Hand-over note: garnet film customer

The customer is an optics laboratory that grows magnetic garnet films and wants to stop sending the work out. They need a liquid phase epitaxy furnace: an electric furnace that holds a bath of molten oxides in a lead oxide flux, in air, with a drive that brings a turning wafer and the bath together and parts them very slowly. Similar laboratories would buy it too; plan for 20 a year.

What they must be able to do:
- Grow on two-inch wafers (50.8 x 0.28 mm, flat 15.9) from their own platinum crucibles, 100 mm across, 60 high, rim 104. Trial fixtures up to 1.5 kg may hang in the wafer's place.
- Run at 1450 °C continuously and 1550 °C for half an hour. Films grow near 900 °C, steady to ±0.5 °C.
- Draw at 0.05 to 25 mm/h and turn at 0.1 to 70 rpm.
- Change wafers with tweezers while the bath stays hot, and see the melt while dipping.
- Get the wafer out of the melt by hand within a minute if the power fails.

Site:
- Bay 1400 wide, 1100 deep, ceiling 2750, with a service aisle behind. Working height 850 to 1100.
- The goods lift takes 500 kg.
- 230 V single phase, fused at 80 A.
- Extraction draws 150 m³/h through a hose for an 80 mm spigot (EN 1506). Lead fumes must go there and nowhere else, and the heat must go off if the draught fails.
- No outside panel above 70 °C.

Works cost should stay under €40,000, without the customer's crucible.

We build laboratory furnaces, with our own sheet-metal and machine shop. Our tumbler takes nothing longer than 300 mm, and there is no money for metal casting tools.

---

**Where things stand**

Something has to move between wafer and melt. Raising the furnace would mean moving some 70 kg of hot furnace and its heavy cables, so the furnace stays still and the wafer moves. A gantry over the melt would need two guided legs, one on each side of the place where the operator works with tweezers. I take one column behind the furnace, with an arm reaching forward. The lift screw stands 280 mm behind the wafer's axis, so its grease cannot drop into the bath.

The arm costs a moment. With 10 kg at the rod, fixture and motor included, it is 10 × 9.81 × 0.30 = 29 N m at the rails. The guide blocks sit 64 mm apart, which gives about 460 N on each pair, against 4.61 kN for one block.

Together the transformers are the heaviest load, so they go on the cabinet's floor, with the furnace on a tray above them. The switchgear needs its own box. On the left side, 211 mm deep with its louvre, it would make the machine 360 + 211 + 841 = 1412 mm wide with the screen, and the bay is 1400. It hangs at the rear, facing the service aisle.

The frame is 40 mm slotted aluminium profile with screwed brackets. A welded steel frame would need a jig, and machining where the column seats. At 20 a year the profile serves the cost aim better.

**Heat from a single-phase supply**

1450 °C rules out metal wire heaters. Silicon carbide would work near its limit, and its resistance drifts with age. I use molybdenum disilicide: eight U heaters hang round the chamber and three rods lie under the hearth. Two zones with separate controllers let me trim the temperature difference from top to bottom of the bath, which one zone cannot.

In series the U heaters take 8 × 8.2 = 66 V and the rods 3 × 6.3 = 19 V, both at about 145 A. That is 8 × 1.2 + 3 × 0.9 = 12.3 kW. Each zone gets a transformer and a phase-angle thyristor unit. Their input is about 13 kW, or 57 A, under the 80 A fuse.

The chamber is 300 mm in diameter and 210 high. The lining is ceramic fibre, 110 mm thick at the wall with the small gap between its rings. Taking 0.35 W/m K, the wall loses 2π × 0.35 × 0.24 × 1430 / ln(520/300) = 1.4 kW. The lining holds about 0.075 m³. In fibre that is some 30 kg; in bubble-alumina brick it would be about 105 kg, and the 450 kg machine would become 525 kg, too much for the goods lift.

**Keeping lead oxide where it belongs**

Lead oxide vapour would attack heaters and fibre, so the crucible stands inside a dense alumina pot, the liner. The cover's felt gasket closes its rim. The one hole in its wall admits the sight tube, 22 mm in a 25 mm hole. The gap lets some vapour out to the heaters, and cooling air could carry it into the room; a seal there must be worked out before release. The tube leans 34° and meets the melt 31 mm from the axis, so it shows the wafer's edge.

The roof seat is 160 mm wide and the hearth 150, so liner and hearth lift out without taking the roof apart.

Fume and cooling air have separate ways out. Extraction pulls room air down through the 240 mm square deck opening at 0.0417 / 0.0576 = 0.7 m/s, past the port, along a closed trough and down a duct to the spigot. A flow switch in the duct, where the air runs at about 6 m/s, is set to 4 and drops the heating contactor. It senses the flow itself, so a blocked hose trips it as surely as a dead fan.

Two cabinet fans blow across the transformers, up a 20.5 mm gap round the furnace shell, over the heater terminals and out of the side panel.

**A twentieth of a millimetre an hour**

The lift screw has a 4 mm lead. With a 10:1 gearbox and 200 motor steps a turn, the wafer would jump 2 µm every 2.4 minutes at 0.05 mm/h. A 160:1 strain wave reducer makes that 0.125 µm every 9 seconds. At 25 mm/h the motor turns at 17 rpm.

Nobody can wind that reducer by hand, so a powder clutch sits between it and the screw. It also caps the motor's force: set to slip at 1.4 N m, it limits the carriage to about 2000 N after friction. A spring brake of 0.5 N m holds 2π × 0.5 / 0.004 = 785 N. When power fails, the clutch lets go and the brake falls in. The handwheel turns the screw one to one through mitre gears and overpowers the brake with 0.5 / 0.041 = 12 N at the grip, plus friction and the carriage's weight. Seven turns lift the wafer 28 mm, clear of the melt. A hand that gropes for the wheel could reach the turning gears, so a bent sheet closes their frame in front and on the left. The frame is 63 mm deep and stops 2 mm short of the back plate; at 50 it would leave 15, enough for a finger.

Motor, reducer, clutch and brake stack in line above the screw. That makes the machine 2460 mm tall, which the ceiling allows, and it saves a belt drive.

Rotation uses the same motor with a 10:1 planetary gearbox, so 70 rpm is 700 at the motor. The rod is alumina. Its lower part, 8 mm × 300 mm, would weigh 323 g in platinum; at some €30 a gram that is nearly a quarter of the cost aim.

**Changing a wafer over a hot port**

The stroke is 320 mm. It takes the wafer from 13 mm under the melt's face to 33 mm above the cover plate and 10 above the deck. A collar on the rod picks up the port cap on the way and lifts it 112 mm. Two steel leaves then swing 40° over the 66 mm port, so the tweezers work over a closed hole. Sensors keep the lift from lowering by motor until both leaves are aside.

**Making it**

Sheet parts are laser-cut, and bent or rolled where they need it. Arm, slider and housings are milled or turned from plate and bar, since castings would need tools. Many short metal parts are tumbled; the large outer sheets get their edges brushed before powder coating. Fibre is routed or milled dry. Alumina parts are pressed or extruded, then fired, so I keep them to round or plain shapes. Five slide and arm joints are set true, then reamed as pairs for dowels, which avoids close tolerances on separate holes.

I buy heaters, motors, the planetary gearbox, the strain wave gear set (its housing is ours), clutch, brake, screw, rails, switchgear, and the screen with its arm.

Assembly runs upward: frame and feet, floor plate with transformers, rear panels, column, tray and casing, then lining, heaters and terminal guard. Slide and drive follow on the column. The box is hung and wired while the cabinet is open. Deck, cover, the other panels, arm, sight tube and screen come last.

**Check against the brief**

The model below still lacks the sight tube's seal, and the standby fan and the lowered handwheel with its covered chain that I ask for at the end; all three hold up its release.

- Wafer and crucible: met. The wafer lies with 0.75 mm of play; the crucible stands in a 103 mm seat.
- 1.5 kg fixture: 14.7 N over 34 mm² at the rod's pin holes is 0.4 MPa. The platinum tie at the rod's end when hot, the cemented joint and the chuck's grip are to be tested.
- 1450 and 1550 °C, ±0.5 °C: to be tested.
- Speeds: the top ends, 25 mm/h and 70 rpm, are met with 30 mm/h and 80 rpm, at 20 and 800 rpm of the motors. The slow ends and their smoothness are to be tested.
- Hot wafer change and view of the melt: the geometry above allows both; the heat at the operator's hand is to be tested.
- Power failure: seven turns; to be timed. Not met for an operator who can't reach the wheel.
- Bay, 1400 x 1100 x 2750: met as modelled, 1202 x 892 x 2460, and at most about 1340 wide or 1070 deep with the screen swung to its worst place; the standby fan still needs a place. Deck at 980, within 850 to 1100: met.
- Mass: 450 kg as modelled, against the lift's 500; to be weighed with the missing fan, chain and chain cover, and the truck under it. If that is too much, parts must travel apart.
- Supply: met, 57 A for heating and 2 A for the rest, 59 of 80 A; the thyristor units' current limit holds cold heaters to that.
- Extraction: the spigot fits; fume capture and the trip are to be tested. Not met while the gap round the sight tube is open, nor once the draught has failed.
- Panels under 70 °C: to be tested.
- Cost: not costed; parts and hours must be summed against the €40,000 first. Profile frame, milled parts without casting tools, one motor type and the alumina rod serve it.

Some weak spots stay open; those that can hurt someone must be dealt with before release. The horizontal rods soften and sag, by an estimated 10 to 19 mm with 28 mm of room, which a long run at 1450 °C must confirm, and a sagged rod has to be snapped to come out. That must be done cold and from above, with liner and hearth lifted out, by a long hook and in goggles, gloves and dust mask. Long holds at 400 to 700 °C harm the heaters; the buyer must be asked whether any process needs them. The handwheel is 1.92 m up, high for a short operator. A chain must bring the wheel down within everyone's reach from the floor, and it needs a closed cover; the chain's friction is to be worked out. Reamed pairs stay together, so a spare has to be fitted and reamed anew. The cover is not gas-tight and relies on the draught. Without it the cooling bath still fumes, so a standby fan with its own battery, hose to the extraction and a flap against backflow must start when the flow switch trips, keep the heat off and draw until the melt has set. Still to be worked out are its size and cost, and whether the customer's duct carries the fume off while its own fan is dead.

design.py (build123d, millimetres) builds the pieces and their assembly, and ends with product, the parts list, where each made piece names the folder of its shop programs. Its other words: bodies: what moves as one, the first standing still; joins: how the copies of a body hold; joints: a tree, each at 0 in the pose drawn; stops: copies that meet at the end of a range; loops: pins that close a linkage; couples: gears, screws, belts and cables; followers: pushed along until they touch; order: each copy with the way it comes from, and how far; show: about six seconds of the product at work; along: threaded on before the wire is fixed; carries: the load of its use; yearly: how many are made in a year; spec: the ratings, loads, sizes and flows of such a product; drives: what moves each axis; tools: tool points with their payload; unit: two parts of one bought reducer or screw; harnesses: wires and cables with their ends, holds and runs, cut to length; tolerances: datums, sizes and fits that matter, by piece. Part 1 of 9:

FILE: design.py
"""Liquid phase epitaxy furnace: a two-zone 1700 C furnace in a profile cabinet, under a rotating puller."""
import contextlib
import functools
import math

from build123d import *


# ---------------------------------------------------------------- frame and skin
CAB_W, CAB_D, DECK_Z = 720, 680, 980
BAR = 40  # profile 40 x 40, slot 8
SLOT_W, SLOT_LIP, SLOT_DEEP, SLOT_ROOM, SLOT_SKIN, CORE_D = 8.2, 4.5, 12.2, 20, 2, 6.8
SLOT_FLOOR_W, SLOT_WING, BAR_R, BAR_VOID_D, BAR_VOID_PITCH = 9.6, 2.5, 2, 5, 29.5
POST_R, POST_TAP = 6, 22
SLOT_COVER_W, SLOT_COVER_T, SLOT_COVER_RISE, SLOT_COVER_BARB, COLUMN_COVER_L = 10, 0.9, 0.6, 0.4, 1080
POST_X, POST_Y = (CAB_W - BAR) / 2, (CAB_D - BAR) / 2
CROSS_L, SIDE_L = CAB_W - 2 * BAR, CAB_D - 2 * BAR
FRAME_LOW, FRAME_TOP = 95, 955
POST_L = FRAME_TOP - FRAME_LOW
LOW_RAIL_Z, MID_RAIL_Z, TOP_RAIL_Z = FRAME_LOW + BAR / 2, 420, FRAME_TOP - BAR / 2
FULL_H, UPPER_H, LOWER_H = TOP_RAIL_Z - LOW_RAIL_Z - BAR, TOP_RAIL_Z - MID_RAIL_Z - BAR, MID_RAIL_Z - LOW_RAIL_Z - BAR
BRACKET_LEG, BRACKET_T, BRACKET_W, BRACKET_BOLT, BRACKET_BOSS, BRACKET_TAP = 55, 6, 30, 42, 25, 12
SHEET_T, SHEET_R = 2, 2
PANEL_GAP, PANEL_SCREW_IN = 1, 17
PANEL_R, PANEL_RIB, PANEL_RIB_L = 1, 16, 480
VENT_W, GRILLE_PITCH, GRILLE_H = 5, 8, 96
VENT_AT, VENT_R, VENT_ROWS, VENT_WEB = (185, 95), 94, range(-80, 81, GRILLE_PITCH), 6  # the cooling air leaves by the upper right panel
EXHAUST_D, EXHAUST_IN, EXHAUST_OUT, EXHAUST_AT = 79, 46, 50, (-50, 165)  # spigot EN 1506 size 80 through that panel, for the laboratory's extraction
BAFFLE_L, BAFFLE_W, BAFFLE_Z = CROSS_L - 2 * PANEL_GAP, 38, 420
DECK_SKIRT, DECK_R, DECK_OPENING, DECK_OPENING_R = DECK_Z - FRAME_TOP, 3, 240, 5
DECK_SLOT, DECK_SLOT_Y = (36, 80, 8), -252
DECK_SCREWS = [(x, y, 0) for x in (-POST_X, POST_X) for y in (-POST_Y, POST_Y)]
DECK_SPACER = (20, 10, DECK_SKIRT - SHEET_T)
FOOT_PLATE, FOOT_PLATE_T, FOOT_IN, FOOT_THREAD = 100, 10, 60, 16
FOOT_D, FOOT_BASE_H, FOOT_HUB, FOOT_ARM, FOOT_TOP, FOOT_TURNS = 62, 19, (22, 34), (40, 9, 5), 115, (0, -30, 30, 0)
FOOT_PLATE_HOLES = [(20, 20, 0), (80, 20, 0), (20, 80, 0)]
TRAY_W, TRAY_D, TRAY_T, TRAY_FOLD, TRAY_EAR_X, TRAY_EAR_L = 636, 592, 5, 35, 352, 460
TRAY_HOLES = [(x, y, TRAY_T) for x in (-POST_X, POST_X) for y in (-205, 0, 205)]
FLOOR_Z, TRAY_Z = LOW_RAIL_Z + BAR / 2 + TRAY_T, MID_RAIL_Z + BAR / 2 + TRAY_T
FAN_S, FAN_T, FAN_P, FAN_BORE, FAN_HUB, FAN_SPACING, FAN_GUARD_T = 120, 38, 105, 115, 64, 220, 1
FAN_TABS = {label: (-10, -FAN_S / 2 - 4, 6 + 7 * k) for k, label in enumerate(("L", "N", "PE"))}  # flat tabs 2.8
STOP_AT = (-200, 170)  # emergency stop on the upper right panel
BUTTON_HOLE = 22.3  # IEC 60947-5-1 hole 22
SCREEN_SOCKET_AT, SCREEN_CLIPS, SCREEN_LEAD_D = (-150, 60), [(-50, 60, 0), (20, 5, -90)], 6  # on the upper right panel: place and direction
SOCKET_THREAD, SOCKET_H, SOCKET_DEEP, SOCKET_MOUTH = 16, 13, 12, 9  # panel socket M12, IEC 61076-2-101
GROMMET_HOLE, GROMMET_WINDOW, GLAND_PLAY = 35, 50, 0.2
LOOM_X, LOOM_Y, CLIP_T, CLIP_W, CLIP_OFF = 290, 255, 1.2, 12, 7  # the sensor loom's way round the floor plate, and its P-clips
FLOOR_CLIPS = {"right": (15, [(LOOM_X, y, 90) for y in (-150, 20, 180)]), "corner": (15, [(190, LOOM_Y, 0)]), "rear": (16, [(x, LOOM_Y, 0) for x in (50, -70)]),
               "rear left": (17, [(-180, LOOM_Y, 0)]), "left": (5, [(-LOOM_X, y, -90) for y in (-170, 0, 170)]),
               "side switch": (4, [(110, 190, 90)]), "bottom switch": (4, [(-183, 165, 90)])}  # bore; the loom's place and direction
TIE_BRIDGE, TIE_TUNNEL, TIE_BASE, LOW_POST, HIGH_POST = (12, 12, 7), (5.5, 2, 4.5), (20, 20, 1.5), 45, 90  # mounts for cable ties
PRIMARY_Y, FRAME_EARTH_Y, FAN_LEAD_X, SECONDARY_YS = 205, 150, 308, (190, 235)  # power wires lie on posts, clear of the sensor loom
FLOOR_POSTS = {"primaries": [(80, 278, -90)], "bottom primary": [(x, PRIMARY_Y, 180) for x in (20, -110)], "frame earth": [(x, FRAME_EARTH_Y, 0) for x in (-260, -130)],
               "fans": [(215, 222, -45)]}
FAN_POSTS = {"under fans": [(FAN_LEAD_X, y, -90) for y in (90, -120)]}
TRAY_TIE_POSTS = {"right probe": [(322, -190, -125)], "left probe": [(-322, 190, 55)]}
HANGING_POSTS = {"side secondary": [(x, SECONDARY_YS[0], 0) for x in (-170, 0)], "rear secondary": [(x, SECONDARY_YS[1], 180) for x in (180, 0)],
                 "left secondary": [(-LOOM_X, y, 90) for y in (-110, 40)]}  # under the furnace tray
EARTH_BAR, EARTH_WAYS, EARTH_WAY_Z, EARTH_BAR_SCREWS, FLOOR_EARTH_AT = (112, 12, 20), 7, 13, [(-50, 0, 3), (50, 0, 3)], (-50, 186)
STUD_L, STUD_FLANGE = 16, (7.5, 1)  # weld stud ISO 13918 M6
EARTH_RISE, EARTH_LOOP = 60, 110  # a panel's earth stud above the plate to which its strap goes, and the reach of the strap's loop
WELD_NUT, WELD_NUT_HOLE = (8, 14, 6.5), 10.5  # DIN 929 M8

# ---------------------------------------------------------------- furnace
CHAMBER_D, CHAMBER_H = 300, 210
HOT_RING_D, BACKING_BORE, LINING_D, BOARD_T = 400, 401, 520, 50
CASING_FLOOR_D, CASING_FLOOR_T, SHELL_D, JACKET_D, JACKET_H = 580, 3, 525, 570, 504
SHELL_PROBE_HOLE, SHELL_ROD_HOLE, LEAD_NOTCH, LEAD_NOTCH_ANGLES, SIGHT_SLOT = 12, 30, (50, 40), (53, 127), (30, 24)
AIR_R, AIR_SLOT, AIR_ANGLES = 273, (58, 16), [a for a in range(0, 360, 15) if a % 180 not in (60, 90, 120)]
PILLAR_D, PILLAR_TAP, PILLAR_ANGLES, GUARD_T, GUARD_HOLE = 14, 16, (60, 120, 240, 300), 1.5, 200
GUARD_LEG, GUARD_LEG_R, GUARD_LEG_ANGLES = (20, 10), 175, range(18, 360, 72)
GUIDE_D, GUIDE_BORE, GUIDE_RISE, GUIDE_NOTCH = JACKET_D - 6, 300, 20, PILLAR_D + 2  # the air guide, above the roof
JACKET_VENT_D, JACKET_VENT_DROP = 26, 21  # between guide and guard
JACKET_VENT_ANGLES = [a for a in range(20, 350, 10) if a not in (50, 60, 90, 120, 130)]  # none at the fume duct, the notches and the seam
TROUGH_W, TROUGH_H, TROUGH_END, TROUGH_LAND, TROUGH_SEAL = 271, 21, 315, 6, (10, 5)  # the fume's way under the deck, by its inner faces
FUME_DUCT_DEEP, FUME_DUCT_H, FUME_DUCT_HOLE = 28, 162, 86  # and on down to the spigot
SUCTION_DROP, SUCTION_REACH, SUCTION_TIP = 18, 35, (7, 15)  # the switch in the duct that proves the extraction
LINING_Z = TRAY_Z + CASING_FLOOR_T
RING_Z = LINING_Z + 2 * BOARD_T
PIER_L, PIER_W, PIER_H, PIER_SUNK, PIER_KEY, PIER_PLAY, PIER_WINDOW = 120, 20, 27, 5, 2, 2, (70, 17)
HEARTH_D, HEARTH_T, HEARTH_RIM = 150, 10, 4  # it lifts out through the cover's seat
LINER_SPIGOT_H, GASKET_D, GASKET_T, GASKET_SQUEEZE = 20, 140, 12, 3  # under the cover; at full heat the liner grows by 3 more into the felt
LINER_D, LINER_WALL, LINER_H, LINER_SIGHT_HOLE = 130, 5, CHAMBER_H + LINER_SPIGOT_H - GASKET_T + GASKET_SQUEEZE, 25
PEDESTAL_D, PEDESTAL_H, PEDESTAL_WALL, CRUCIBLE_SEAT, SEAT_PLAY = 116, 57, 7, 6, 3  # the melt's face lies at the chamber's middle
HEARTH_Z = RING_Z + PIER_H - PIER_SUNK - PIER_KEY + HEARTH_T
ROOF_Z = HEARTH_Z + CHAMBER_H
ROOF_TOP = ROOF_Z + 2 * BOARD_T
COURSE_H = 100  # each wall has two of these and a low one, inside at the foot and outside at the top, so that no joint runs through
JOINT_Z, LOW_COURSE_H = ROOF_Z - COURSE_H, ROOF_Z - RING_Z - 2 * COURSE_H
GUARD_Z = LINING_Z + JACKET_H
CRUCIBLE_D, CRUCIBLE_H, CRUCIBLE_Z = 100, 60, HEARTH_Z + LINER_WALL + PEDESTAL_H
HOT_D, COLD_D, HEATER_HOLE = 6, 12, 12.4  # molybdenum disilicide heaters 6/12
HEATER_R, HEATER_LEGS, HEATER_HOT, HEATER_COLD, HEATER_TOP = 128, 30, 180, 175, 945
HEATER_ANGLES = [112.5 + 45 * k for k in range(8)]
PLUG_W, PLUG_HEAD_W, PLUG_HEAD_H, PLUG_SLOT_W = 24, 34, 10, 24.5
CLAMP, CLAMP_GAP = (11, 56, 14), 1
STRAP_W, STRAP_T, STRAP_Z = 18, 3, TOP_RAIL_Z
ROD_HEATER_L, ROD_HEATER_HOT, ROD_HEATER_PITCH, ROD_HEATER_Z, ROD_STRAP_X = 640, 220, 60, RING_Z + 12, 303
ROD_HEATER_YS = (-ROD_HEATER_PITCH, 0, ROD_HEATER_PITCH)
PIER_YS = (-ROD_HEATER_PITCH / 2, ROD_HEATER_PITCH / 2)
ROD_PASSAGE, TRENCH_L, TRENCH_W, TRENCH_DEEP = 14, 250, 20, 20  # the rods' holes in the wall, and the room under their hot parts
ROD_HEATER_AXIS = ROD_HEATER_Z - (ROD_PASSAGE - COLD_D) / 2  # the rods lie on the floor of their holes
RING_PIN_D, RING_PIN_L, RING_PIN_HOLE, HOT_PIN_Y, BACKING_PIN_Y = 8, 30, (8.2, 16), 180, 230  # they keep the base rings' holes in line
INSULATOR_H, INSULATOR_TAP, ROD_POST_Y = 40, 15, 150
BUSBAR_W, BUSBAR_T, BUSBAR_END, BUSBAR_X, BUSBAR_FOOT_Y = 25, 4, 14, 215, 235
BUSBAR_Y, BUSBAR_Z = POST_Y - BAR / 2 - INSULATOR_H, TRAY_Z + INSULATOR_H
TRAY_POSTS = [(BUSBAR_X, BUSBAR_FOOT_Y), (-BUSBAR_X, BUSBAR_FOOT_Y), (ROD_STRAP_X, ROD_POST_Y), (-ROD_STRAP_X, -ROD_POST_Y)]
POST_GROMMETS = [(265, 180), (-265, 180), (LOOM_X, BUSBAR_FOOT_Y), (-LOOM_X, -BUSBAR_FOOT_Y)]  # one for each post's cable
LOOM_GROMMETS = {"right": (LOOM_X, -BUSBAR_FOOT_Y), "left": (-LOOM_X, BUSBAR_FOOT_Y), "probe": (-245, -257)}
TRAY_GROMMETS = POST_GROMMETS + list(LOOM_GROMMETS.values())
PROBE_D, PROBE_L, BOSS_D, BOSS_L, BOSS_R = 8, 210, 16, 36, 268
PROBE_HOLE, BOSS_BORE, BOSS_SET = 10, 8.2, 30
PROBES = [(0, JOINT_Z, 110), (180, JOINT_Z, 110), (230, ROD_HEATER_Z, 105), (310, ROD_HEATER_Z, 105)]  # angle, height, radius of the tip
SEAT_LOW_D, SEAT_HIGH_D, COVER_PLAY, COVER_LEAD, PORT_D, PORT_STEP = 160, 197, 3, 8, 66, (86, 16)
COVER_Z, COVER_W, COVER_R = 955, 228, 12
COVER_BAND_D, COVER_BAND_H, COVER_NECK, COVER_SCREW_Z, COVER_PILOT = 180, 28, (175.5, 30), -18, (4.1, 40)
COVER_PINS, COVER_PIN_HOLE = [(95, -95), (-95, 80)], 16.5  # unevenly placed, so that the cover seats one way only
COVER_PIN_D, COVER_PIN_H, COVER_PIN_TIP, COVER_PIN_STUB = 16, 26, (4, 8), 8
COVER_TAB_W, COVER_TAB_H, COVER_TAB_X = 24, 19, -COVER_W / 2  # what the cover's sensor sees
SENSOR_D, SENSOR_L, SENSOR_NUT_H, SENSOR_GAP, SENSOR_HOLE = 12, 60, 4, 1.5, 12.5  # on stainless steel it is sure to 2.3
SHUTTER_PIVOT, SHUTTER_SWING, SHUTTER_R, SHUTTER_GAP = (-95, 10), 40, 48, 0.4  # two leaves that close the port while the wafer is changed
SHUTTER_HEEL, SHUTTER_SHOULDER, SHUTTER_SLOT_R, SHUTTER_TAB_W, SHUTTER_TAB_Y = 10, (15, 28), 25, 20, 116
SHUTTER_PIN_D, SHUTTER_PIN_HEAD, SHUTTER_PIN_STUB, SHUTTER_PLAY = 6, (12, 2), 4, 0.3
PORT_PLAY, PORT_DEEP, PORT_HEAD_H, PORT_LEAD, PORT_CHAMFER, CAP_SEAT_D = 2, 50, 17, 4, 1, 90
PORT_SCREW_L, PORT_SCREW_Z, PORT_SCREW_ANGLES, PORT_PILOT = 16, 9, (60, 180, 300), (4.1, 16)
PORT_RING_D, PORT_RING_T, PORT_RING_Z, PORT_RING_PLAY = 32, 6, -14, 0.6  # the ring in the port plug on which the rod's collar bears
HANDLE_WIRE, HANDLE_R, HANDLE_L, HANDLE_H, HANDLE_X, CAP_HANDLE_X = 6, 10, 100, 50, 110, -14
CAP_D, CAP_H, CAP_FLANGE_D, CAP_FLANGE_T, CAP_BORE, ROD_HOLE = 70, 21, 112, 3, 62, 20
SIGHT_D, SIGHT_BORE, SIGHT_L, SIGHT_ANGLE, SIGHT_Y, SIGHT_OUT = 22, 16, 455, 34, -231, 133  # Y and OUT count from the deck's face
SIGHT_COLLAR_D, SIGHT_COLLAR_L = 28, 14
SIGHT_HOLE, WINDOW_D, WINDOW_T = SIGHT_D + 0.2, SIGHT_BORE - 0.2, 3  # the window keeps the fumes from the eye
WAFER_D, WAFER_T, WAFER_FLAT = 50.8, 0.28, 15.9  # SEMI M1 two-inch wafer
WAFER_Z, WAFER_TILT, WAFER_PLAY = 875, 15, 0.75  # the stroke takes it from the melt to above the deck
HOLDER_WIRE, HOLDER_RING_WIRE, HOLDER_RING_Z, HOLDER_SLEEVE, HOLDER_SLEEVE_FLOOR = 1.5, 2, 12, (10, 20), 4
HOOK_ANGLES, STAY_ANGLES = [(0, 0), (90, 115), (270, 245)], (15, 135, 255)  # of each hook's shank and tip; the wafer passes between the side shanks
HOOK_REACH, HOOK_BEND, HOOK_STOP_Z, HOOK_STOP_WIRE = 6.5, 1.2, 7, 1.2
KEEPER_L, KEEPER_HEAD, KEEPER_BEAD, KEEPER_EYE, WIRE_HOLE = 17, (5, 1.5), (2.4, 1), (4, 5), HOLDER_WIRE + 0.1
KEEPER_Z, KEEPER_LIFT = HOLDER_RING_Z + KEEPER_EYE[1] / 2, KEEPER_L - KEEPER_BEAD[1] - KEEPER_EYE[1]
HOLDER_R = (WAFER_D + HOLDER_WIRE) / 2 + WAFER_PLAY

# ---------------------------------------------------------------- transformers: tongue, stack, place
SIDE_TX, BOTTOM_TX = (90, 170, 140), (70, 120, -160)
ANGLE_LEG, ANGLE_T, ANGLE_BOLT_Y, TIE_W, TIE_T, TIE_HOLE, FORMER_T, TX_BLOCK_PITCH = 35, 4, 25, 20, 1.5, 10.2, 2, 110
BARRIER_T, ANGLE_BOLT_IN, BOLT_SLEEVE_PLAY = 2, 14, 0.25
BOLT_SLEEVE, BOLT_SLEEVE_HOLE, BOLT_WASHER = (10, 8.2), 10.5, (18, 10.2, 2)  # they insulate the tie bolts, which would else be a shorted turn
FORMER_PLAY, FORMER_R, COIL_MARGIN, COIL_CLEAR = 0.2, 3, 5, 1
TX_TERMINALS, TX_CABLE_ENTRY, TX_LEAD_ENTRY, THERMAL_SWITCH = (-36, -12, 12, 36), (35, 16), (20, 0), (20, 7.5, 3.6)  # the entries' mouths as y and z

# ---------------------------------------------------------------- column and puller; y counts from the lift screw
COLUMN, COLUMN_PITCH, COLUMN_LOW, COLUMN_TOP = 100, 50, MID_RAIL_Z - BAR / 2, 1916
COLUMN_CAP_T, COLUMN_CAP_PLUG, COLUMN_CAP_WALL, COLUMN_CAP_BARB, COLUMN_CAP_BARBS = 4, 12, 2.5, 0.7, 3
COLUMN_HOLE, COLUMN_SINK, COLUMN_RAIL_HOLES = 8.5, 17, [(BAR / 2, 0, side * COLUMN_PITCH / 2) for side in (-1, 1)]
COLUMN_R, COLUMN_CORE, COLUMN_CELL, COLUMN_CELL_AT, COLUMN_VOIDS = 3, (32, 32, 5), (24, 22, 3), 34, [(16, COLUMN_PITCH), (8, 85)]  # its hollows
SCREW_Y = 280
BACK_W, BACK_T, BACK_Z, BACK_TOP, FORK_W, FORK_Z, FORK_R = 150, 20, 1030, 2178, 100, 2035, 8
CABLE_TIE_Z, CABLE_TIE_Y, CABLE_TIE_SLOPE, CABLE_TIE_T = 1923, 342, 42, 1.2  # where the rotation motor's cables leave the back plate
BACK_Y = CAB_D / 2 - BACK_T - SCREW_Y
BACK_BOLTS = [(x, BACK_Y, z) for z in (80, 330, 580, 830) for x in (-COLUMN_PITCH / 2, COLUMN_PITCH / 2)]
BACK_SINK = (15, 11)  # so deep that the screws fill the slot nuts
MOTOR_CABLE_D, ENCODER_CABLE_D = 6.2, 5
BACK_CLIPS = {"lift": (11, [(50, 2007, -90)]), "lift leads": (11, [(50, 2157, -90)]), "clutch": (5, [(-70, 2015, -90)]),
              "limits": (7, [(70, 1290, 90)]), "upper limit": (4, [(70, z, 90) for z in (1550, 1800)])}  # behind the plate: bore; the cables' x, z and slope
SLIDE_W, SLIDE_L, SLIDE_WALL, SLIDE_FLOOR_Y, SLIDE_EDGE_Y, END_T = 102, 798, 6, 30, -6, 12
SLIDE_Z = BACK_Z + END_T
SLIDE_TOP = SLIDE_Z + SLIDE_L
SLIDE_BOLTS = [(x, SLIDE_FLOOR_Y, z) for z in (40, 250, 550, 760) for x in (-10, 10)]
SLIDE_TAP, SLIDE_GROOVE_YS, SLIDE_GROOVE_DEEP, RAIL_SHOULDER = 10, (23, 27), 2, 2.5
DOWEL_L, DOWEL_DEEP, SLIDE_DOWEL_D, SLIDE_DOWELS = 16, 10, 6, [(0, BACK_Y, z) for z in (60, 740)]  # ISO 2338, half in each piece
END_SCREWS, END_DOWELS, END_DOWEL_D, SHOULDER_HOLE, BOTTOM_SEAT = [(-43, 35), (43, 35)], [(-32, 35), (32, 35)], 4, 22, 7.5
HOOD_Y, HOOD_T, HOOD_FLAT, HOOD_W, HOOD_EDGE_Y, HOOD_BOSS_H, HOOD_TAP = -25, 1.2, 68, 96, -15, 10, 6
HOOD_SEAT_W, HOOD_BOSS_Y, END_CORNER_Y, TOP_CHAMFER = HOOD_FLAT - 4, 21, -10, 5  # the end plates under the cover
HOOD_SCREWS = [(x, HOOD_Y, z) for z in (END_T / 2, SLIDE_TOP - BACK_Z - HOOD_BOSS_H / 2) for x in (-26, 26)]
GREASE_HOLE, GREASE_Z = 8, 1742  # the ball nut is greased through the cover, in the upper part of its stroke
STROKE, LIFT_UP = 320, 115
RAIL_W, RAIL_X, RAIL_L, RAIL_PITCH, RAIL_Z, BLOCK_H, BLOCK_HOLES = 15, 28, 520, 40, 1555, 16, (20, 25)  # miniature rail 15
SLIDER_Z, SLIDER_L, SADDLE_W, SADDLE_T, SADDLE_Y = 1548, 134, 114, 12, -26
BLOCK_ZS, BLOCK_SEAT_Y = (22, 86), -8
SLIDER_FRONT, SLIDER_CHANNEL = (30, -22), (HOOD_W / 2 + 1, -13)  # half width and y of the steps toward the cover
SLIDER_WING, SLIDER_SEAT = (SLIDE_W / 2 - SLIDE_WALL - 1, SLIDE_EDGE_Y - 1), (11, SLIDE_FLOOR_Y - BLOCK_H)  # and toward the rails
SADDLE_TAP, SMALL_TAP, NUT_TAP, SUPPORT_TAP = 10, 7, 12, 12
SADDLE_FACE = SADDLE_Y - SADDLE_T
SADDLE_SCREWS = [(x, SADDLE_FACE, z) for x in (-53, 53) for z in (10, 32, 104)]
SADDLE_DOWELS = [(x, SADDLE_FACE, 68) for x in (-53, 53)]
END_STOP_W, END_STOP_L, END_STOP_T, END_STOP_NOSE, END_STOP_R = 38, 32, 8, 10, 2  # the lift's stop blocks
END_STOP_SCREWS = [(x, y, END_STOP_T) for x, y in ((-10, 23), (0, 11), (10, 23))]  # from the face that the slider meets
END_STOP_ZS = (SLIDER_Z + LIFT_UP - STROKE, SLIDER_Z + SLIDER_L + LIFT_UP)
BALL_D, LEAD, BALL_L, NUT_D, NUT_L, NUT_FLANGE, NUT_PCD = 16, 4, 790, 28, 40, 10, 38
NUT_ANGLES, JOURNAL_D, JOURNAL_L, SHAFT_D, FLAT = (0, 180, 225, 315), 12, 42, 10, 0.5
SCREW_HOLE, NUT_SEAT, NUT_NIPPLE = BALL_D + 2, NUT_L - NUT_FLANGE + 1, (0, -20, NUT_FLANGE / 2)
SUPPORT_PILOT, SUPPORT_PCD, SUPPORT_SEAT, SUPPORT_INNER = 36, 44, 19, 31  # fixed support FK12
HOUSING_Z = SLIDE_TOP + END_T
SHOULDER_Z = HOUSING_Z - SUPPORT_SEAT
HOUSING_W, HOUSING_H, HOUSING_Y = 60, 40, -27
HOUSING_SCREWS, HOUSING_POCKET, HOUSING_POCKET_R, HOUSING_POCKET_H, HOUSING_HOLE, HOUSING_TAP = [(-18, 32), (18, 32)], 48, 7, 27, 14, 10
KEY_SLOT, KEY_SLOT_AT = (24, 8), (10, 14)
GEAR_Z, MODULE, TEETH, GEAR_FACE, GEAR_HUB_D, GEAR_BACK, GEAR_SET, BACKLASH = 1918, 2, 22, 9, 36, 44, 35, 0.2
GEAR_FRAME_X, GEAR_WALL_X, GEAR_FRAME_Y, GEAR_FRAME_Z, GEAR_WINDOW_Z = (-40, 79), 54, (-25, 38), (-43, 60), (-26, 45)
GEAR_FRAME_SCREWS = [(GEAR_FRAME_X[1], y, -33) for y in (-12, 12)]
GEAR_WINDOW_R = 10.5
GEAR_COVER_X, GEAR_COVER_Z = (-30, 77), (-25.5, 44.5, 58)  # its side ends under the frame's head, its front lies on it
GEAR_COVER_SCREWS = [(x, GEAR_FRAME_Y[0] - SHEET_T, z) for x, z in ((-12, 52), (66, 52), (66, -16))]
STEADY_SEAT = 9  # the bearing above the gears floats in it
BUSH_D, BUSH_L, BUSH_FLANGE = 16, 10, (22, 3)
SPACER_BORE, SPACER_L = SHAFT_D + 0.2, GEAR_WALL_X - BUSH_FLANGE[1] - GEAR_BACK
WHEEL_D, WHEEL_X, WHEEL_BORE, WHEEL_HUB_L, WHEEL_SET, CRANK_R = 100, 142, 12, 28, 8, 41
HAND_D, HAND_END, HAND_SHOULDER, FLAT_L = 15, 19, GEAR_FRAME_X[1] + BUSH_FLANGE[1] + 0.1, 10
HAND_FLATS = [(SHAFT_D, GEAR_SET), (WHEEL_BORE, WHEEL_X + WHEEL_SET)]
BRAKE_Z, BRAKE_D, BRAKE_H, BRAKE_PCD, BRAKE_LEAD = GEAR_Z + GEAR_FRAME_Z[1], 46, 25, 40, 15
BRAKE_BOX_W, BRAKE_BOX_Y, BRAKE_BOX_BORE, BRAKE_BOX_TAP, BRAKE_LEAD_HOLE = 80, -35, BRAKE_D + 4, 12, 6
BRAKE_BOX_SCREWS = [(x, y) for x in (-32, 32) for y in (-15, 15)]
BRAKE_BOX_BOLTS = [(x, BACK_Y + BACK_T, BRAKE_H / 2) for x in (-30, 30)]
COUPLING_D, COUPLING_L, COUPLING_Z, COUPLING_HUB_L, COUPLING_TENON = 30, 18, 2004, 7, (8, 2.5)
COUPLING_GRIP, COUPLING_SET, COUPLING_THROAT = 8, 3.5, 14
CLUTCH_Z, CLUTCH_H, CLUTCH_D, CLUTCH_BAND, CLUTCH_SHAFT, CLUTCH_PCD = 2030, 125, 125, (49, 119), 12, 70
CLUTCH_FOOT_T = 12
CLUTCH_CLAMPS = {"1": (-82, BACK_Y - CLUTCH_FOOT_T - 6, 77.5), "2": (-82, BACK_Y - CLUTCH_FOOT_T - 6, 88)}
CLUTCH_BORE, CLUTCH_DRUM_BORE, CLUTCH_AIR_GAP, CLUTCH_POWDER_GAP, CLUTCH_WALL, CLUTCH_STUB, CLUTCH_TAP = 90, 73, 0.5, 1, 5, 25, 10
CLUTCH_COIL_D, CLUTCH_COIL_ZS, CLUTCH_DRUM_ZS, CLUTCH_ROTOR_ZS, CLUTCH_WEB = 112, (71, 97), (56, 112), (66, 102), (55, 8)
CLUTCH_BEARING, CLUTCH_BEARING_ZS = (24, 6), (3, 40, CLUTCH_BAND[1])  # 6901
CLUTCH_BOLTS = [(x, BACK_Y - CLUTCH_FOOT_T, z) for x in (-64, 64) for z in (24, 136)]
STOOL_Z, STOOL_D, STOOL_H, STOOL_FLANGE, STOOL_BORE, STOOL_SET = CLUTCH_Z + CLUTCH_H, 95, 33, (150, 6), 42, 15
REDUCER_Z = STOOL_Z + STOOL_H
REDUCER_FLANGE, REDUCER_PCD, REDUCER_WAIST, REDUCER_D = (165, 12), 136, (105, 81), 114
SPLINE_Z, SPLINE_D, SPLINE_W, SPLINE_PCD, SPLINE_SINK, WAVE_RATIO = 2294, 110, 14, 100, 2, 160  # strain wave set size 32
CUP_DEEP, CUP_BOSS, CUP_BOSS_T, CUP_BORE, CUP_PCD, WAVE_BORE, WAVE_HUB_H = 23.8, 52, 6.8, 26, 40, 14, 20.2
OUTPUT_BEARING_ZS, INPUT_BEARING_Z, INPUT_SET = (12, 49), 32, 86  # from the reducer's foot and the spline's
OUTPUT_NOSE, OUTPUT_BORE_L, OUTPUT_PITCH, OUTPUT_THREAD_Z, OUTPUT_FLANGE_T, REDUCER_ROOM = 22, 22, 1.5, -2, 10, (86, 70)
BEARING_SPACER, BEARING_FLOAT, NUT_KEY_Z = (31, 25.1), 0.1, 6  # between the inner rings; the outer ones' end play; the lock nut's screws
OUTPUT_RELIEFS = [(22.7, (9.5, 12.5)), (24.6, (26, 47))]  # behind the thread and between the journals: diameter, from and to
OUTPUT_SPIGOT_H, SHAFT_END_GAP, PILOT_H, CAP_ROOM = 5, 5, 3, (84, 12)
LIP_SEAL_D, LIP_SEAL_W, LIP_SEAL_Z, LIP_SEAL_LEAD = 30, 7, 61.5, (28.2, 2.5)  # shaft seal DIN 3760 A 30 x 47 x 7, and the shaft's cone for its lip
INPUT_D, INPUT_BORE_L, INPUT_END, WAVE_KEY, WAVE_KEY_DEEP = 22, 18, -3, (14, 5), 3  # key DIN 6885 A
CLAMP_RING_T, SPLINE_TAP, MOTOR_TAP, CAP_THROAT, STOOL_KEY_HOLE, CAP_KEY_HOLE = 3, 11, 9, 30, 8, 6
REDUCER_CAP_Z, REDUCER_CAP_H, REDUCER_NECK_D, LIFT_MOTOR_Z = SPLINE_Z + SPLINE_W - SPLINE_SINK, 20, 86, 2393
MOTOR_S, MOTOR_L, ENCODER_L, MOTOR_FLANGE = 57, 50, 17, 5
MOTOR_P, MOTOR_PILOT, MOTOR_SHAFT, MOTOR_SHAFT_L = 47.14, 38.1, 8, 21  # NEMA 23
ARM_Z, ARM_W, ARM_T, ARM_NOSE, ARM_HOLE, ARM_PLAY_HOLE = 1667, 100, 15, 40, 40, 8
ARM_FOOT_Z, ARM_FOOT_W, ARM_FOOT_T = 1560, 80, 12
ARM_FOOT_FACE, GUSSET_H = SADDLE_FACE - ARM_FOOT_T, ARM_Z - ARM_FOOT_Z
GUSSET_T, GUSSET_L, GUSSET_HEEL, GUSSET_NOSE, GUSSET_R = 20, 125, 32, 53, 130
ARM_FOOT_SCREWS = [(x, ARM_FOOT_FACE, z) for x in (-28, 28) for z in (14, 52, 82)]
ARM_FOOT_DOWELS = [(-28, ARM_FOOT_FACE, 33), (28, ARM_FOOT_FACE, 97)]
GUSSET_SCREW_ZS, ARM_TAP, TIE_POST_TAP = (20, 75), 13, 6
ARM_SCREWS = [(0, -85), (0, -155), (-16, SADDLE_FACE - ARM_FOOT_T / 2), (16, SADDLE_FACE - ARM_FOOT_T / 2)]
MOTOR_PLUG, MOTOR_PLUG_LEAD = (12, 11, 38), 30  # in the motors' cables; their middles stand so far from the cables' ties
PLUG_NECK, PLUG_BAR, PLUG_TIE_W, PLUG_TIE_AT = (10, 9), (21, 4), 3.6, -17  # a plug's slimmer half is tied on a bar of its post
# posts on the gusset take the pull of the rotation motor's loops off the plugs: height, cable, y and z
GUSSET_POSTS = {"motor": (75, MOTOR_CABLE_D, 218, 1645), "encoder": (HIGH_POST, ENCODER_CABLE_D, 126, 1636)}
LIFT_PLUGS = {"motor": (45, 348, 2082), "encoder": (58.5, 347, 2082)}  # behind the back plate, between two clips
MOTOR_OUTLET = (24, 9, 12, 24, 8)  # the outlet's width, depth, lower and upper face, and its bevel
MOTOR_PLATE, MOTOR_PLATE_HOLES = (100, 104, 10), (76, 56)
GEARBOX_Z = ARM_Z + ARM_T + MOTOR_PLATE[2]
GEARBOX_D, GEARBOX_FLANGE, GEARBOX_PILOT, GEARBOX_PCD, GEARBOX_STEPS = 60, (82, 8), 50, 70, (37, 63, 81)
GEARBOX_SHAFT, GEARBOX_SHAFT_L, GEARBOX_RATIO, GEARBOX_SET = 14, 34, 10, 70
CHUCK_D, CHUCK_Z, CHUCK_L, CHUCK_GRIP, CHUCK_SET, CHUCK_SCREW = 34, 1625, 60, 30, 37, (7, 12, 12)
CHUCK_SLIT, CHUCK_SLIT_Z, CHUCK_SINK = 1.5, 24, 7.5
PULL_D, PULL_Z, SEED_D = 16, 1166, 8
SEED_Z, SEED_IN, PIN_D, HOLDER_PIN, HOLDER_TIE_L = WAFER_Z + 31, 40, 2, 10, 8
COLLAR_FLANGE, COLLAR_BOSS, COLLAR_LEAD, COLLAR_PIN, COLLAR_GAP = (28, 6), (19, 16), 3, 9.5, 3
COLLAR_Z = COVER_Z + SHEET_T + PORT_RING_Z - COLLAR_GAP - COLLAR_FLANGE[1]
PULL_BORE, SEED_SEAT = 7.5, SEED_D + 0.1
PULL_L, SEED_L, PIN_HOLE = CHUCK_Z + CHUCK_GRIP - PULL_Z, PULL_Z + SEED_IN - SEED_Z, PIN_D + 0.1
PULL_PINS, SEED_PINS = [(PULL_D / 2, 0, SEED_IN / 2)], [(SEED_D / 2, 0, z) for z in (COLLAR_Z + COLLAR_PIN - SEED_Z, SEED_L - SEED_IN / 2)]
SCALE_X, SCALE_L, HEAD_Z, HEAD, HEAD_BRACKET_H, HEAD_BRACKET_Y = -68, 420, 1612, (14, 48, 44), 36, 22
HEAD_SCREWS, HEAD_BRACKET_SCREWS = [(12, -11), (12, 11)], [(-47, -10), (-47, 10)]
LOOP_Z, LOOP_SLOPE = 1255, 40  # the head's cable hangs in a loop from a clip behind the column
HEAD_LID_SCREWS, HEAD_LID_SCREW_D, HEAD_INLET_Y, HEAD_INLET = [(30, -11), (30, 11)], 4, 14, (10, 6)
FLAG, FLAG_Z, FLAG_SCREWS, LIMIT, LIMIT_Y, LIMIT_REACH = (40, 30), 1615, [(-18, -8), (-18, 8)], (5, 12, 28), 4, 28
LIMIT_ZS = (FLAG_Z + LIFT_UP - STROKE - LIMIT_REACH, FLAG_Z + LIFT_UP + LIMIT_REACH)

# ---------------------------------------------------------------- electrical box
BOX_W, BOX_H, BOX_D, BOX_Z = 710, 630, 195, 200
DOOR_D, DOOR_GAP, BOX_LIP = 13.5, 2, 20
DOOR_BAR, DOOR_FRAME, SEAL_T, SEAL_LIP = 10, (BOX_W - 12, BOX_H - 12), 5, (1.5, 3.5, 2.5)  # the shut door bends the seal down to 3.5
DOOR_RAIL_L = DOOR_FRAME[0] - 2 * DOOR_BAR
BOX_Y, SHELL_DEEP = CAB_D / 2, BOX_D - DOOR_D - DOOR_GAP
BOX_SCREW_ZS = (-265, 0, 265)  # from the posts' middle
POST_BOX_HOLES = [(0, BAR / 2, z) for z in BOX_SCREW_ZS]
WALL_Z, WALL_XS = 238, {"sensors": -243, "earth": -120, "primaries": 80, "fans": 170, "probes": 275}  # each kind of cable has its own grommet
BOX_GROMMETS = [(x, WALL_Z) for x in WALL_XS.values()]
HINGE_AT, HINGE_ZS, LOCK_X = (360.6, SHELL_DEEP - 0.5), (300, 730), -300
LOCK_HOLE, LOCK_FLATS, LOCK_CAM, LOCK_TONGUE = 19.2, 16.2, (16, 45, 2), (18, 2.5)
DOOR_OPEN, STAY_AT, STAY_L, STAY_W, STAY_T = 110, (240, 503, 230), 250, 20, 3  # the stay's pivot, on its gusset's upper face
STAY_GUSSET_T, STAY_GUSSET_L, STAY_RAIL_LEG, STAY_EDGE, STAY_PLAY = 5, 75, 22, 14, 0.3
SHOULDER_D, SHOULDER_L = 8, 4  # shoulder screw DIN 923 M6
PLATE_W, PLATE_ZS, PLATE_T, PLATE_OFF, PLATE_STANDOFF_D, PLATE_R = 660, (270, 808), 2.5, 12, 8.7, 3
PLATE_Y = BOX_Y + PLATE_OFF + PLATE_T
CLINCH_D, CLINCH_ACROSS, CLINCH_H = 6.5, 8, 4  # press-in nuts M5 behind the plate
PLATE_SCREWS = [(side * x, z) for side in (-1, 1) for x, z in ((275, 330), (66, 330), (66, 615), (312, 792))]
DUCT_W, DUCT_H, DUCT_WALL, DUCT_SLOT, DUCT_PITCH, DUCT_SILL, LID_W = 30, 58.5, 1.5, 8, 12.5, 8, 34
DUCT_Z, RISER, CROSS_DUCTS = 293, 25, (15, 28)  # the risers' x and the heights of the left one's cross ducts count in slots
DUCTS = {"Bottom": (-327.5, 327.5, (-RISER, RISER)), "Riser": (LID_W / 2, 365, CROSS_DUCTS), "Cross": (LID_W / 2, 255, ())}  # from, to, slots where others join
DUCT_GAPS = {"Bottom": [(15, 22, (-1, 1)), (7, 10, (-1,)), (-4, 4, (1,)), (-8, -5, (-1, 1)), (-22, -15, (-1, 1))], "Riser": [],
             "Cross": [(2, 9, (-1, 1))]}  # fingers broken out for thick cables: from and to which slot, and in which walls
DIN_L, DIN_HOLES, RAIL_STOP_W, DIN_RAILS = 235, 224, 10, [(175, 398), (175, 550), (-175, 387), (-175, 563)]  # rail EN 60715 35 x 7.5
RAIL_STARTS, CLAMP_H, CLAMP_DEEP, WIRE_ENTRY = (69, 150, 69, 69), 7.8, 8, 3.5  # where each rail's row begins, and the devices' wire entries
BREAKER_TOGGLE = (12, 14, 4, 40)  # barrel, reach, thickness, angle
THYRISTORS, THYRISTOR_HOLES, THYRISTOR_POLES = [(100, 720), (190, 720)], (60, 158), {"line": (-20, -62, 100), "load": (20, -62, 100)}
THYRISTOR_AUX = {label: (5 * k - 10, -62, 80) for k, label in enumerate(("L", "N", "PE", "L2", "N2"))}
THYRISTOR_INPUT = {"SP": (2.5, 62, 100), "SM": (-2.5, 62, 100)}
DRIVERS, DRIVER_HOLES, DRIVER_H = [(-80, 735), (-148, 735)], 110, 86
DRIVER_SOCKETS = {"supply": (5.08, 2, -40), "motor": (5.08, 5, -19), "encoder": (3.81, 7, 11), "pulses": (3.81, 4, 36)}  # pitch, poles and place
PCB, PCB_AT, PCB_HOLES, PCB_HOLE_D, PCB_OFF = (100, 80, 1.6), (-255, 730), (90, 70), 3.2, 10
PCB_R, PCB_PITCH, PCB_TERMINAL_Y = 2, 3.5, 34
PCB_TERMINALS = {"supply": (36, -1), "enable": (27, -1), "clutch": (18, -1), "brake": (2, -1), "controller": (-22, -1),
                 "scale": (-22, 1), "lower limit": (6, 1), "upper limit": (26, 1)}  # x and edge
PLATE_EARTH_AT, WALL_CLIP_ZS, WALL_CLIP_Y, WALL_CLIP_D = (0, 345), (350, 560, 760), 370, 13
WALL_CLIP_EYE = WALL_CLIP_D / 2 + 2
FLOOR_TIE_BASES = {"fan leads": [(222, 432, 0)], "filter fan": [(140, 460, -25)], "door switch": [(-280, 445, -90)]}  # stuck in the box
ROOF_TIE_BASES = {"data": [(x, 450, 0) for x in (-110, 110)], "scale": [(-150, 478, 0)]}

CONTROLLERS, CONTROLLER_CUT, CONTROLLER_DEEP = [(y, z) for z in (750, 685) for y in (410, 470)], 45, 64  # IEC 61554 48 x 48
CONTROLLER_CLAMPS = {label: (x, 16.25 - 6.5 * row, -CONTROLLER_DEEP) for x, labels in ((-15, "- - - - TP TM"), (-5, "A B S A2 B2 S2"), (2.5, "O1 O2"), (10, "L2 N2"), (17.5, "L N"))
                     for row, label in enumerate(labels.split()) if label != "-"}  # thermocouple, RS-485, output and supply
ISOLATOR_CLAMPS = {"1": (15, -19, -68), "2": (15, 19, -68), "3": (-15, -19, -68), "4": (-15, 19, -68)}
BUTTON_CLAMPS = {f"{block}{k + 1}": (7 * block - 14, 12 - 24 * k, -47) for block in (1, 2, 3) for k in (0, 1)}  # two contacts and, in the middle, a lamp
ISOLATOR_AT, GLAND_AT, FILTER_AT, OUTLET_AT, FILTER_CUT = (452, 590), (221, 390.5), (0, 425), (150, 200), 124
FILTER_S, FILTER_RIM, FILTER_DEEP, FILTER_BORE, LOUVRE_H, MAT_S, MAT_T = 148.5, 2, 75, 115, 16, 120, 8
FILTER_CLAMPS = {label: (FILTER_CUT / 2 - 0.5, -45 - 5 * k, -55) for k, label in enumerate(("L", "N", "PE"))}
RESET_AT = (470, 518)  # the button that starts heat and drives after a trip
CORD_D, CORD_TOP, CORD_COIL_X, CORD_COIL_R, CORD_COIL_ANGLE = 26, BOX_Z + 65, 560, 155, 930  # the cord's 3 m lie coiled behind the cabinet
CORD_GLAND = (40, 46, 45, CORD_D)  # thread, spanner, height, cable
ROOF_GROMMET_Y, ROOF_BUNDLE_D, DOOR_SWITCH_AT = 478, 8, (-280, 502)

# ---------------------------------------------------------------- screen and its arm
SCREEN, SCREEN_GLASS, SCREEN_BACK, SCREEN_TILT, VESA = (336, 241, 14), (265, 190), (292, 192, 36), 12, 75  # VESA 75
SCREEN_ARM_Y, SWING_X, SCREEN_PIVOT, SCREEN_ARM_L, SCREEN_ARM_ANGLE, LINK_OFF = 25, 442, (465, 970), 222, 41, 28
SWIVEL_X, TILT_Y, TILT_Z, TILT_OFF = 673, -31, 1129, 28
LINK_EYE, COMPUTER_SOCKET = (165, 0, -12), (80, -20, -10)  # the clip for the cable under the arm's link, and the mouth of its socket

# ================================================================ features that many pieces share
X, Y, Z = Vector(1, 0, 0), Vector(0, 1, 0), Vector(0, 0, 1)
LOW, HIGH = (Align.CENTER, Align.CENTER, Align.MIN), (Align.CENTER, Align.CENTER, Align.MAX)
CUT = Mode.SUBTRACT
PITCH = {3: 0.5, 4: 0.7, 5: 0.8, 6: 1, 8: 1.25, 16: 2}
CLEAR = {3: 3.4, 4: 4.5, 5: 5.5, 6: 6.6, 8: 9}
SINK = {3: (6.5, 3.5), 4: (8, 4.5), 5: (10, 6), 6: (11, 7), 8: (15, 9)}  # counterbores for ISO 4762: diameter, depth
BEARINGS = {6000: (10, 15.1, 26, 8), 6003: (17, 22.8, 35, 10), 6005: (25, 32, 47, 12)}  # bore, inner ring, outside, width
BEARING_GRIP, BUSH_GRIP = 0.01, 0.03  # interference of a pressed ring (k5, M7) and of a bush (s7)
SLIP_FIT, RUNNING_FIT, SPIGOT_FIT = 0.02, 0.03, 0.05  # taken off the shaft
CIRCLIPS = {14: (13.4, 1, 2.1, 3.5, 1.7, 3.3), 17: (16.2, 1, 2.3, 3.8, 1.7, 3.3),  # DIN 471: groove, thickness, width, lug, hole, gap
            35: (37, 1.5, 3.4, 5.4, 2.5, 6.8), 47: (49.5, 1.75, 4.4, 6.4, 2.5, 7.3)}  # DIN 472
CIRCLIP_PLAY = 0.1
LEAD_IN = 0.5


def sin(degrees):
    return math.sin(math.radians(degrees))


def cos(degrees):
    return math.cos(math.radians(degrees))


def place(point, z=Z, x=None):
    """The place at a point whose z axis, and x axis if given, point these ways."""
    return Plane(origin=Vector(point), x_dir=x, z_dir=z).location


def ring_of(d, angles, z=0):
    return [(d / 2 * cos(a), d / 2 * sin(a), z) for a in angles]


def corners(w, h, z=0):
    return [(x * w / 2, y * h / 2, z) for x in (-1, 1) for y in (-1, 1)]


def level(points, z):
    return [(p[0], p[1], z) for p in points]


def shifted(points, x=0, y=0, z=0):
    return [Vector(p) + Vector(x, y, z) for p in points]


THREE, FOUR, DIAGONALS, SIX, EIGHT = (90, 210, 330), range(0, 360, 90), range(45, 360, 90), range(0, 360, 60), range(0, 360, 45)


def block(xs, ys, zs, mode=Mode.ADD):
    """A box between these bounds."""
    sizes = [abs(b - a) for a, b in (xs, ys, zs)]
    add(Solid.make_box(*sizes, Plane((min(xs), min(ys), min(zs)))), mode=mode)


def rod(point, d, length, way=Z, mode=Mode.ADD):
    add(Solid.make_cylinder(d / 2, length, Plane(origin=Vector(point), z_dir=way)), mode=mode)


def drill(points, d, depth, way=-Z):
    add([Solid.make_cylinder(d / 2, depth, Plane(origin=Vector(p), z_dir=way)) for p in points], mode=CUT)


def tap(points, m, depth, way=-Z):
    """Blind threads; the core hole goes three pitches deeper."""
    drill(points, m - PITCH[m], depth + 3 * PITCH[m], way)
    drill(points, m, depth, way)


def counterbore(points, m, depth, way=-Z):
    drill(points, CLEAR[m], depth, way)
    drill(points, *SINK[m], way)


def fitting_bore(point, d, depth, way=-Z):
    """A reamed or bored seat with its lead-in."""
    drill([point], d, depth, way)
    add(Solid.make_cone(d / 2 + LEAD_IN, d / 2, LEAD_IN, Plane(origin=Vector(point), z_dir=way)), mode=CUT)


def outline(*points):
    """A face through points (u, v) or (u, v, corner radius); a negative radius is a chamfer."""
    with BuildSketch(mode=Mode.PRIVATE) as sketch:
        flat = [tuple(p[:2]) for p in points]
        area = sum(a[0] * b[1] - a[1] * b[0] for a, b in zip(flat, flat[1:] + flat[:1]))
        Polygon(*(flat if area > 0 else flat[::-1]), align=None)
        for u, v, radius in (p for p in points if len(p) == 3):
            (fillet if radius > 0 else chamfer)(sketch.vertices().sort_by_distance((u, v, 0))[0], abs(radius))
    return sketch.face()


def both_sides(*points):
    """A face that is symmetric about the v axis, from its right half."""
    return outline(*points, *[(-p[0], *p[1:]) for p in reversed(points)])


def turn(*profile, mode=Mode.ADD):
    """Revolves points (diameter, z) or (diameter, z, corner radius) about z."""
    revolve(Plane.XZ * outline(*[(p[0] / 2, *p[1:]) for p in profile]), Axis.Z, mode=mode)


def prism(face, plane, start, end, mode=Mode.ADD):
    """Extrudes a face along a plane's normal, from start to end."""
    extrude(plane.offset(start) * face, end - start, dir=plane.z_dir, mode=mode)


def bent(points, t, r):
    """The section of a strip of thickness t along a middle line, with inside radius r."""
    line = [Vector(p) for p in points]
    ways = [(b - a).normalized() for a, b in zip(line, line[1:])]
    sides = {1: [], -1: []}
    for point, before, after in zip(line, ways[:1] + ways, ways + ways[-1:]):
        mitre = Z.cross(before + after) * (t / 2 / (1 + before.dot(after)))
        left = before.cross(after).Z
        for side, edge in sides.items():
            corner = point + mitre * side
            edge.append((corner.X, corner.Y) if abs(left) < 1e-6 else (corner.X, corner.Y, r if left * side > 0 else r + t))
    return outline(*sides[1], *reversed(sides[-1]))


def folded(w, h, depth, sides=FOUR, back=0, t=SHEET_T, r=SHEET_R):
    """A sheet under z = 0 with flanges folded down. They stop `back` short of the corners, at reliefs, or else meet there."""
    bend = r + t
    Box(w - (0 if back else 2 * bend), h - (0 if back else 2 * bend), t, align=HIGH)
    for side in sides:
        edge, span = (w / 2, h) if side % 180 == 0 else (h / 2, w)
        half = span / 2 - (back or bend)
        section = Plane.XZ * bent([(edge - bend - 1, -t / 2), (edge - t / 2, -t / 2), (edge - t / 2, -depth)], t, r)
        with Locations(Rot(0, 0, side)):
            if back:
                block((edge - bend - 1, edge), (-half - t, half + t), (-t, 0), CUT)
            add(Solid.extrude(Pos(0, -half, 0) * section, Y * 2 * half))
            if not back:
                block((edge - t, edge), (t + 0.2 - span / 2, span / 2 - t - 0.2), (-depth, -bend))


def hexagon(across, z0, z1, mode=Mode.ADD):
    prism(outline(*[p[:2] for p in ring_of(across / cos(30), SIX)]), Plane.XY, z0, z1, mode)


def flat_on(d, z0, z1):
    """The flat for a set screw, on the -y side of a shaft along z."""
    block((-d / 2, d / 2), (-d / 2 - 1, FLAT - d / 2), (z0, z1), CUT)


def tube(d, bore, length):
    with BuildPart() as part:
        Cylinder(d / 2, length, align=LOW)
        Hole(bore / 2)
    return part.part


def disc(d, t):
    with BuildPart() as part:
        Cylinder(d / 2, t, align=LOW)
    return part.part


# ================================================================ standard parts
CAP_HEADS = {3: (5.5, 2.5), 4: (7, 3), 5: (8.5, 4), 6: (10, 5), 8: (13, 6)}  # ISO 4762: head, key
BUTTON_HEADS = {3: (5.7, 2), 4: (7.6, 2.5), 5: (9.5, 3), 6: (10.5, 4), 8: (14, 5)}  # ISO 7380: head, key
WASHER_T, SPRING_WASHER_T = 1.6, 2


@functools.cache
def make_screw(standard, m, length):
    with BuildPart() as screw:
        tip = min(0.12 * m, 0.6)
        shank = [(0, -length), (m - 2 * tip, -length), (m, tip - length)]
        if standard == "ISO4762":
            head, key = CAP_HEADS[m]
            turn(*shank, (m, 0), (head, 0), (head, 0.9 * m), (0.9 * head, m), (0, m))
            hexagon(key, 0.45 * m, m, CUT)
        elif standard == "ISO7380":
            head, key = BUTTON_HEADS[m]
            turn(*shank, (m, 0), (head, 0), (head, 0.08 * m), (0.85 * head, 0.33 * m, 0.5 * m), (0.42 * head, 0.55 * m), (0, 0.55 * m))
            hexagon(key, 0.22 * m, m, CUT)
        elif standard == "ISO10642":
            turn(*shank, (m, -0.62 * m), (2.24 * m, 0), (0, 0))
            hexagon(BUTTON_HEADS[m][1], -0.44 * m, 0, CUT)
        elif standard == "ISO4026":
            turn(*shank, (m, 0), (0, 0))
            hexagon(m / 2, -0.48 * m, 0, CUT)
        else:  # pan head tapping screw
            turn((0, -length), (1, -length), (m, 0.8 * m - length), (m, 0), (1.9 * m, 0), (1.9 * m, 0.48 * m), (1.27 * m, 0.83 * m), (0, 0.83 * m))
            with Locations(Pos(0, 0, 0.83 * m), Pos(0, 0, 0.83 * m) * Rot(0, 0, 90)):
                Box(m, 1, 0.9 * m, mode=CUT)
    return screw.part


def make_stud():
    with BuildPart() as stud:
        turn((0, -20), (6.8, -20), (8, -19.4), (8, 0), (0, 0))
    return stud.part


def make_nut(m, across, height):
    with BuildPart() as nut:
        hexagon(across, 0, height)
        edge = 0.06 * across
        turn((m, 0), (across - 0.1, 0), (1.17 * across, edge), (1.17 * across, height - edge), (across - 0.1, height), (m, height), mode=Mode.INTERSECT)
    return nut.part


def make_slot_nut(m):
    with BuildPart() as nut:
        prism(both_sides((4.35, -6.4), (6.75, -4), (6.75, 0), (3.9, 0), (3.9, 1.2)), Plane.YZ, -8, 14)
        with Locations((11.6, 0, -6.4)):
            Cone(0.5, 1.7, 1.3, align=HIGH)  # the sprung ball, on the slot's floor
        Hole(m / 2)
    return nut.part


def make_inner_ring(number):
    bore, ring, _, width = BEARINGS[number]
    return tube(ring, bore, width)


def make_outer_ring(number):
    _, ring, outside, width = BEARINGS[number]
    with BuildPart() as part:
        shield = outside - 5
        turn((ring + 0.1, 0.3), (shield, 0.3), (shield, 0), (outside, 0), (outside, width), (shield, width), (shield, width - 0.3), (ring + 0.1, width - 0.3))
    return part.part


def make_lock_nut(m, d, face, width):
    with BuildPart() as nut:
        turn((m, 0), (face, 0), (d, (d - face) / 2), (d, width), (m, width))
        with PolarLocations(d / 2, 3, 60):
            Box(4, 3, 3 * width, mode=CUT)
        with BuildSketch(*[Plane(radial(a) * (d / 2) + Z * (width / 2), Z, radial(a)) for a in range(0, 360, 120)]):
            RegularPolygon(width / 9, 6)  # the sockets of its locking screws
        extrude(amount=-2, mode=CUT)
    return nut.part


def make_dowel(d):
    with BuildPart() as pin:
        turn((0, 0), (d, 0, -0.3), (d, DOWEL_L, -0.3), (0, DOWEL_L))
    return pin.part
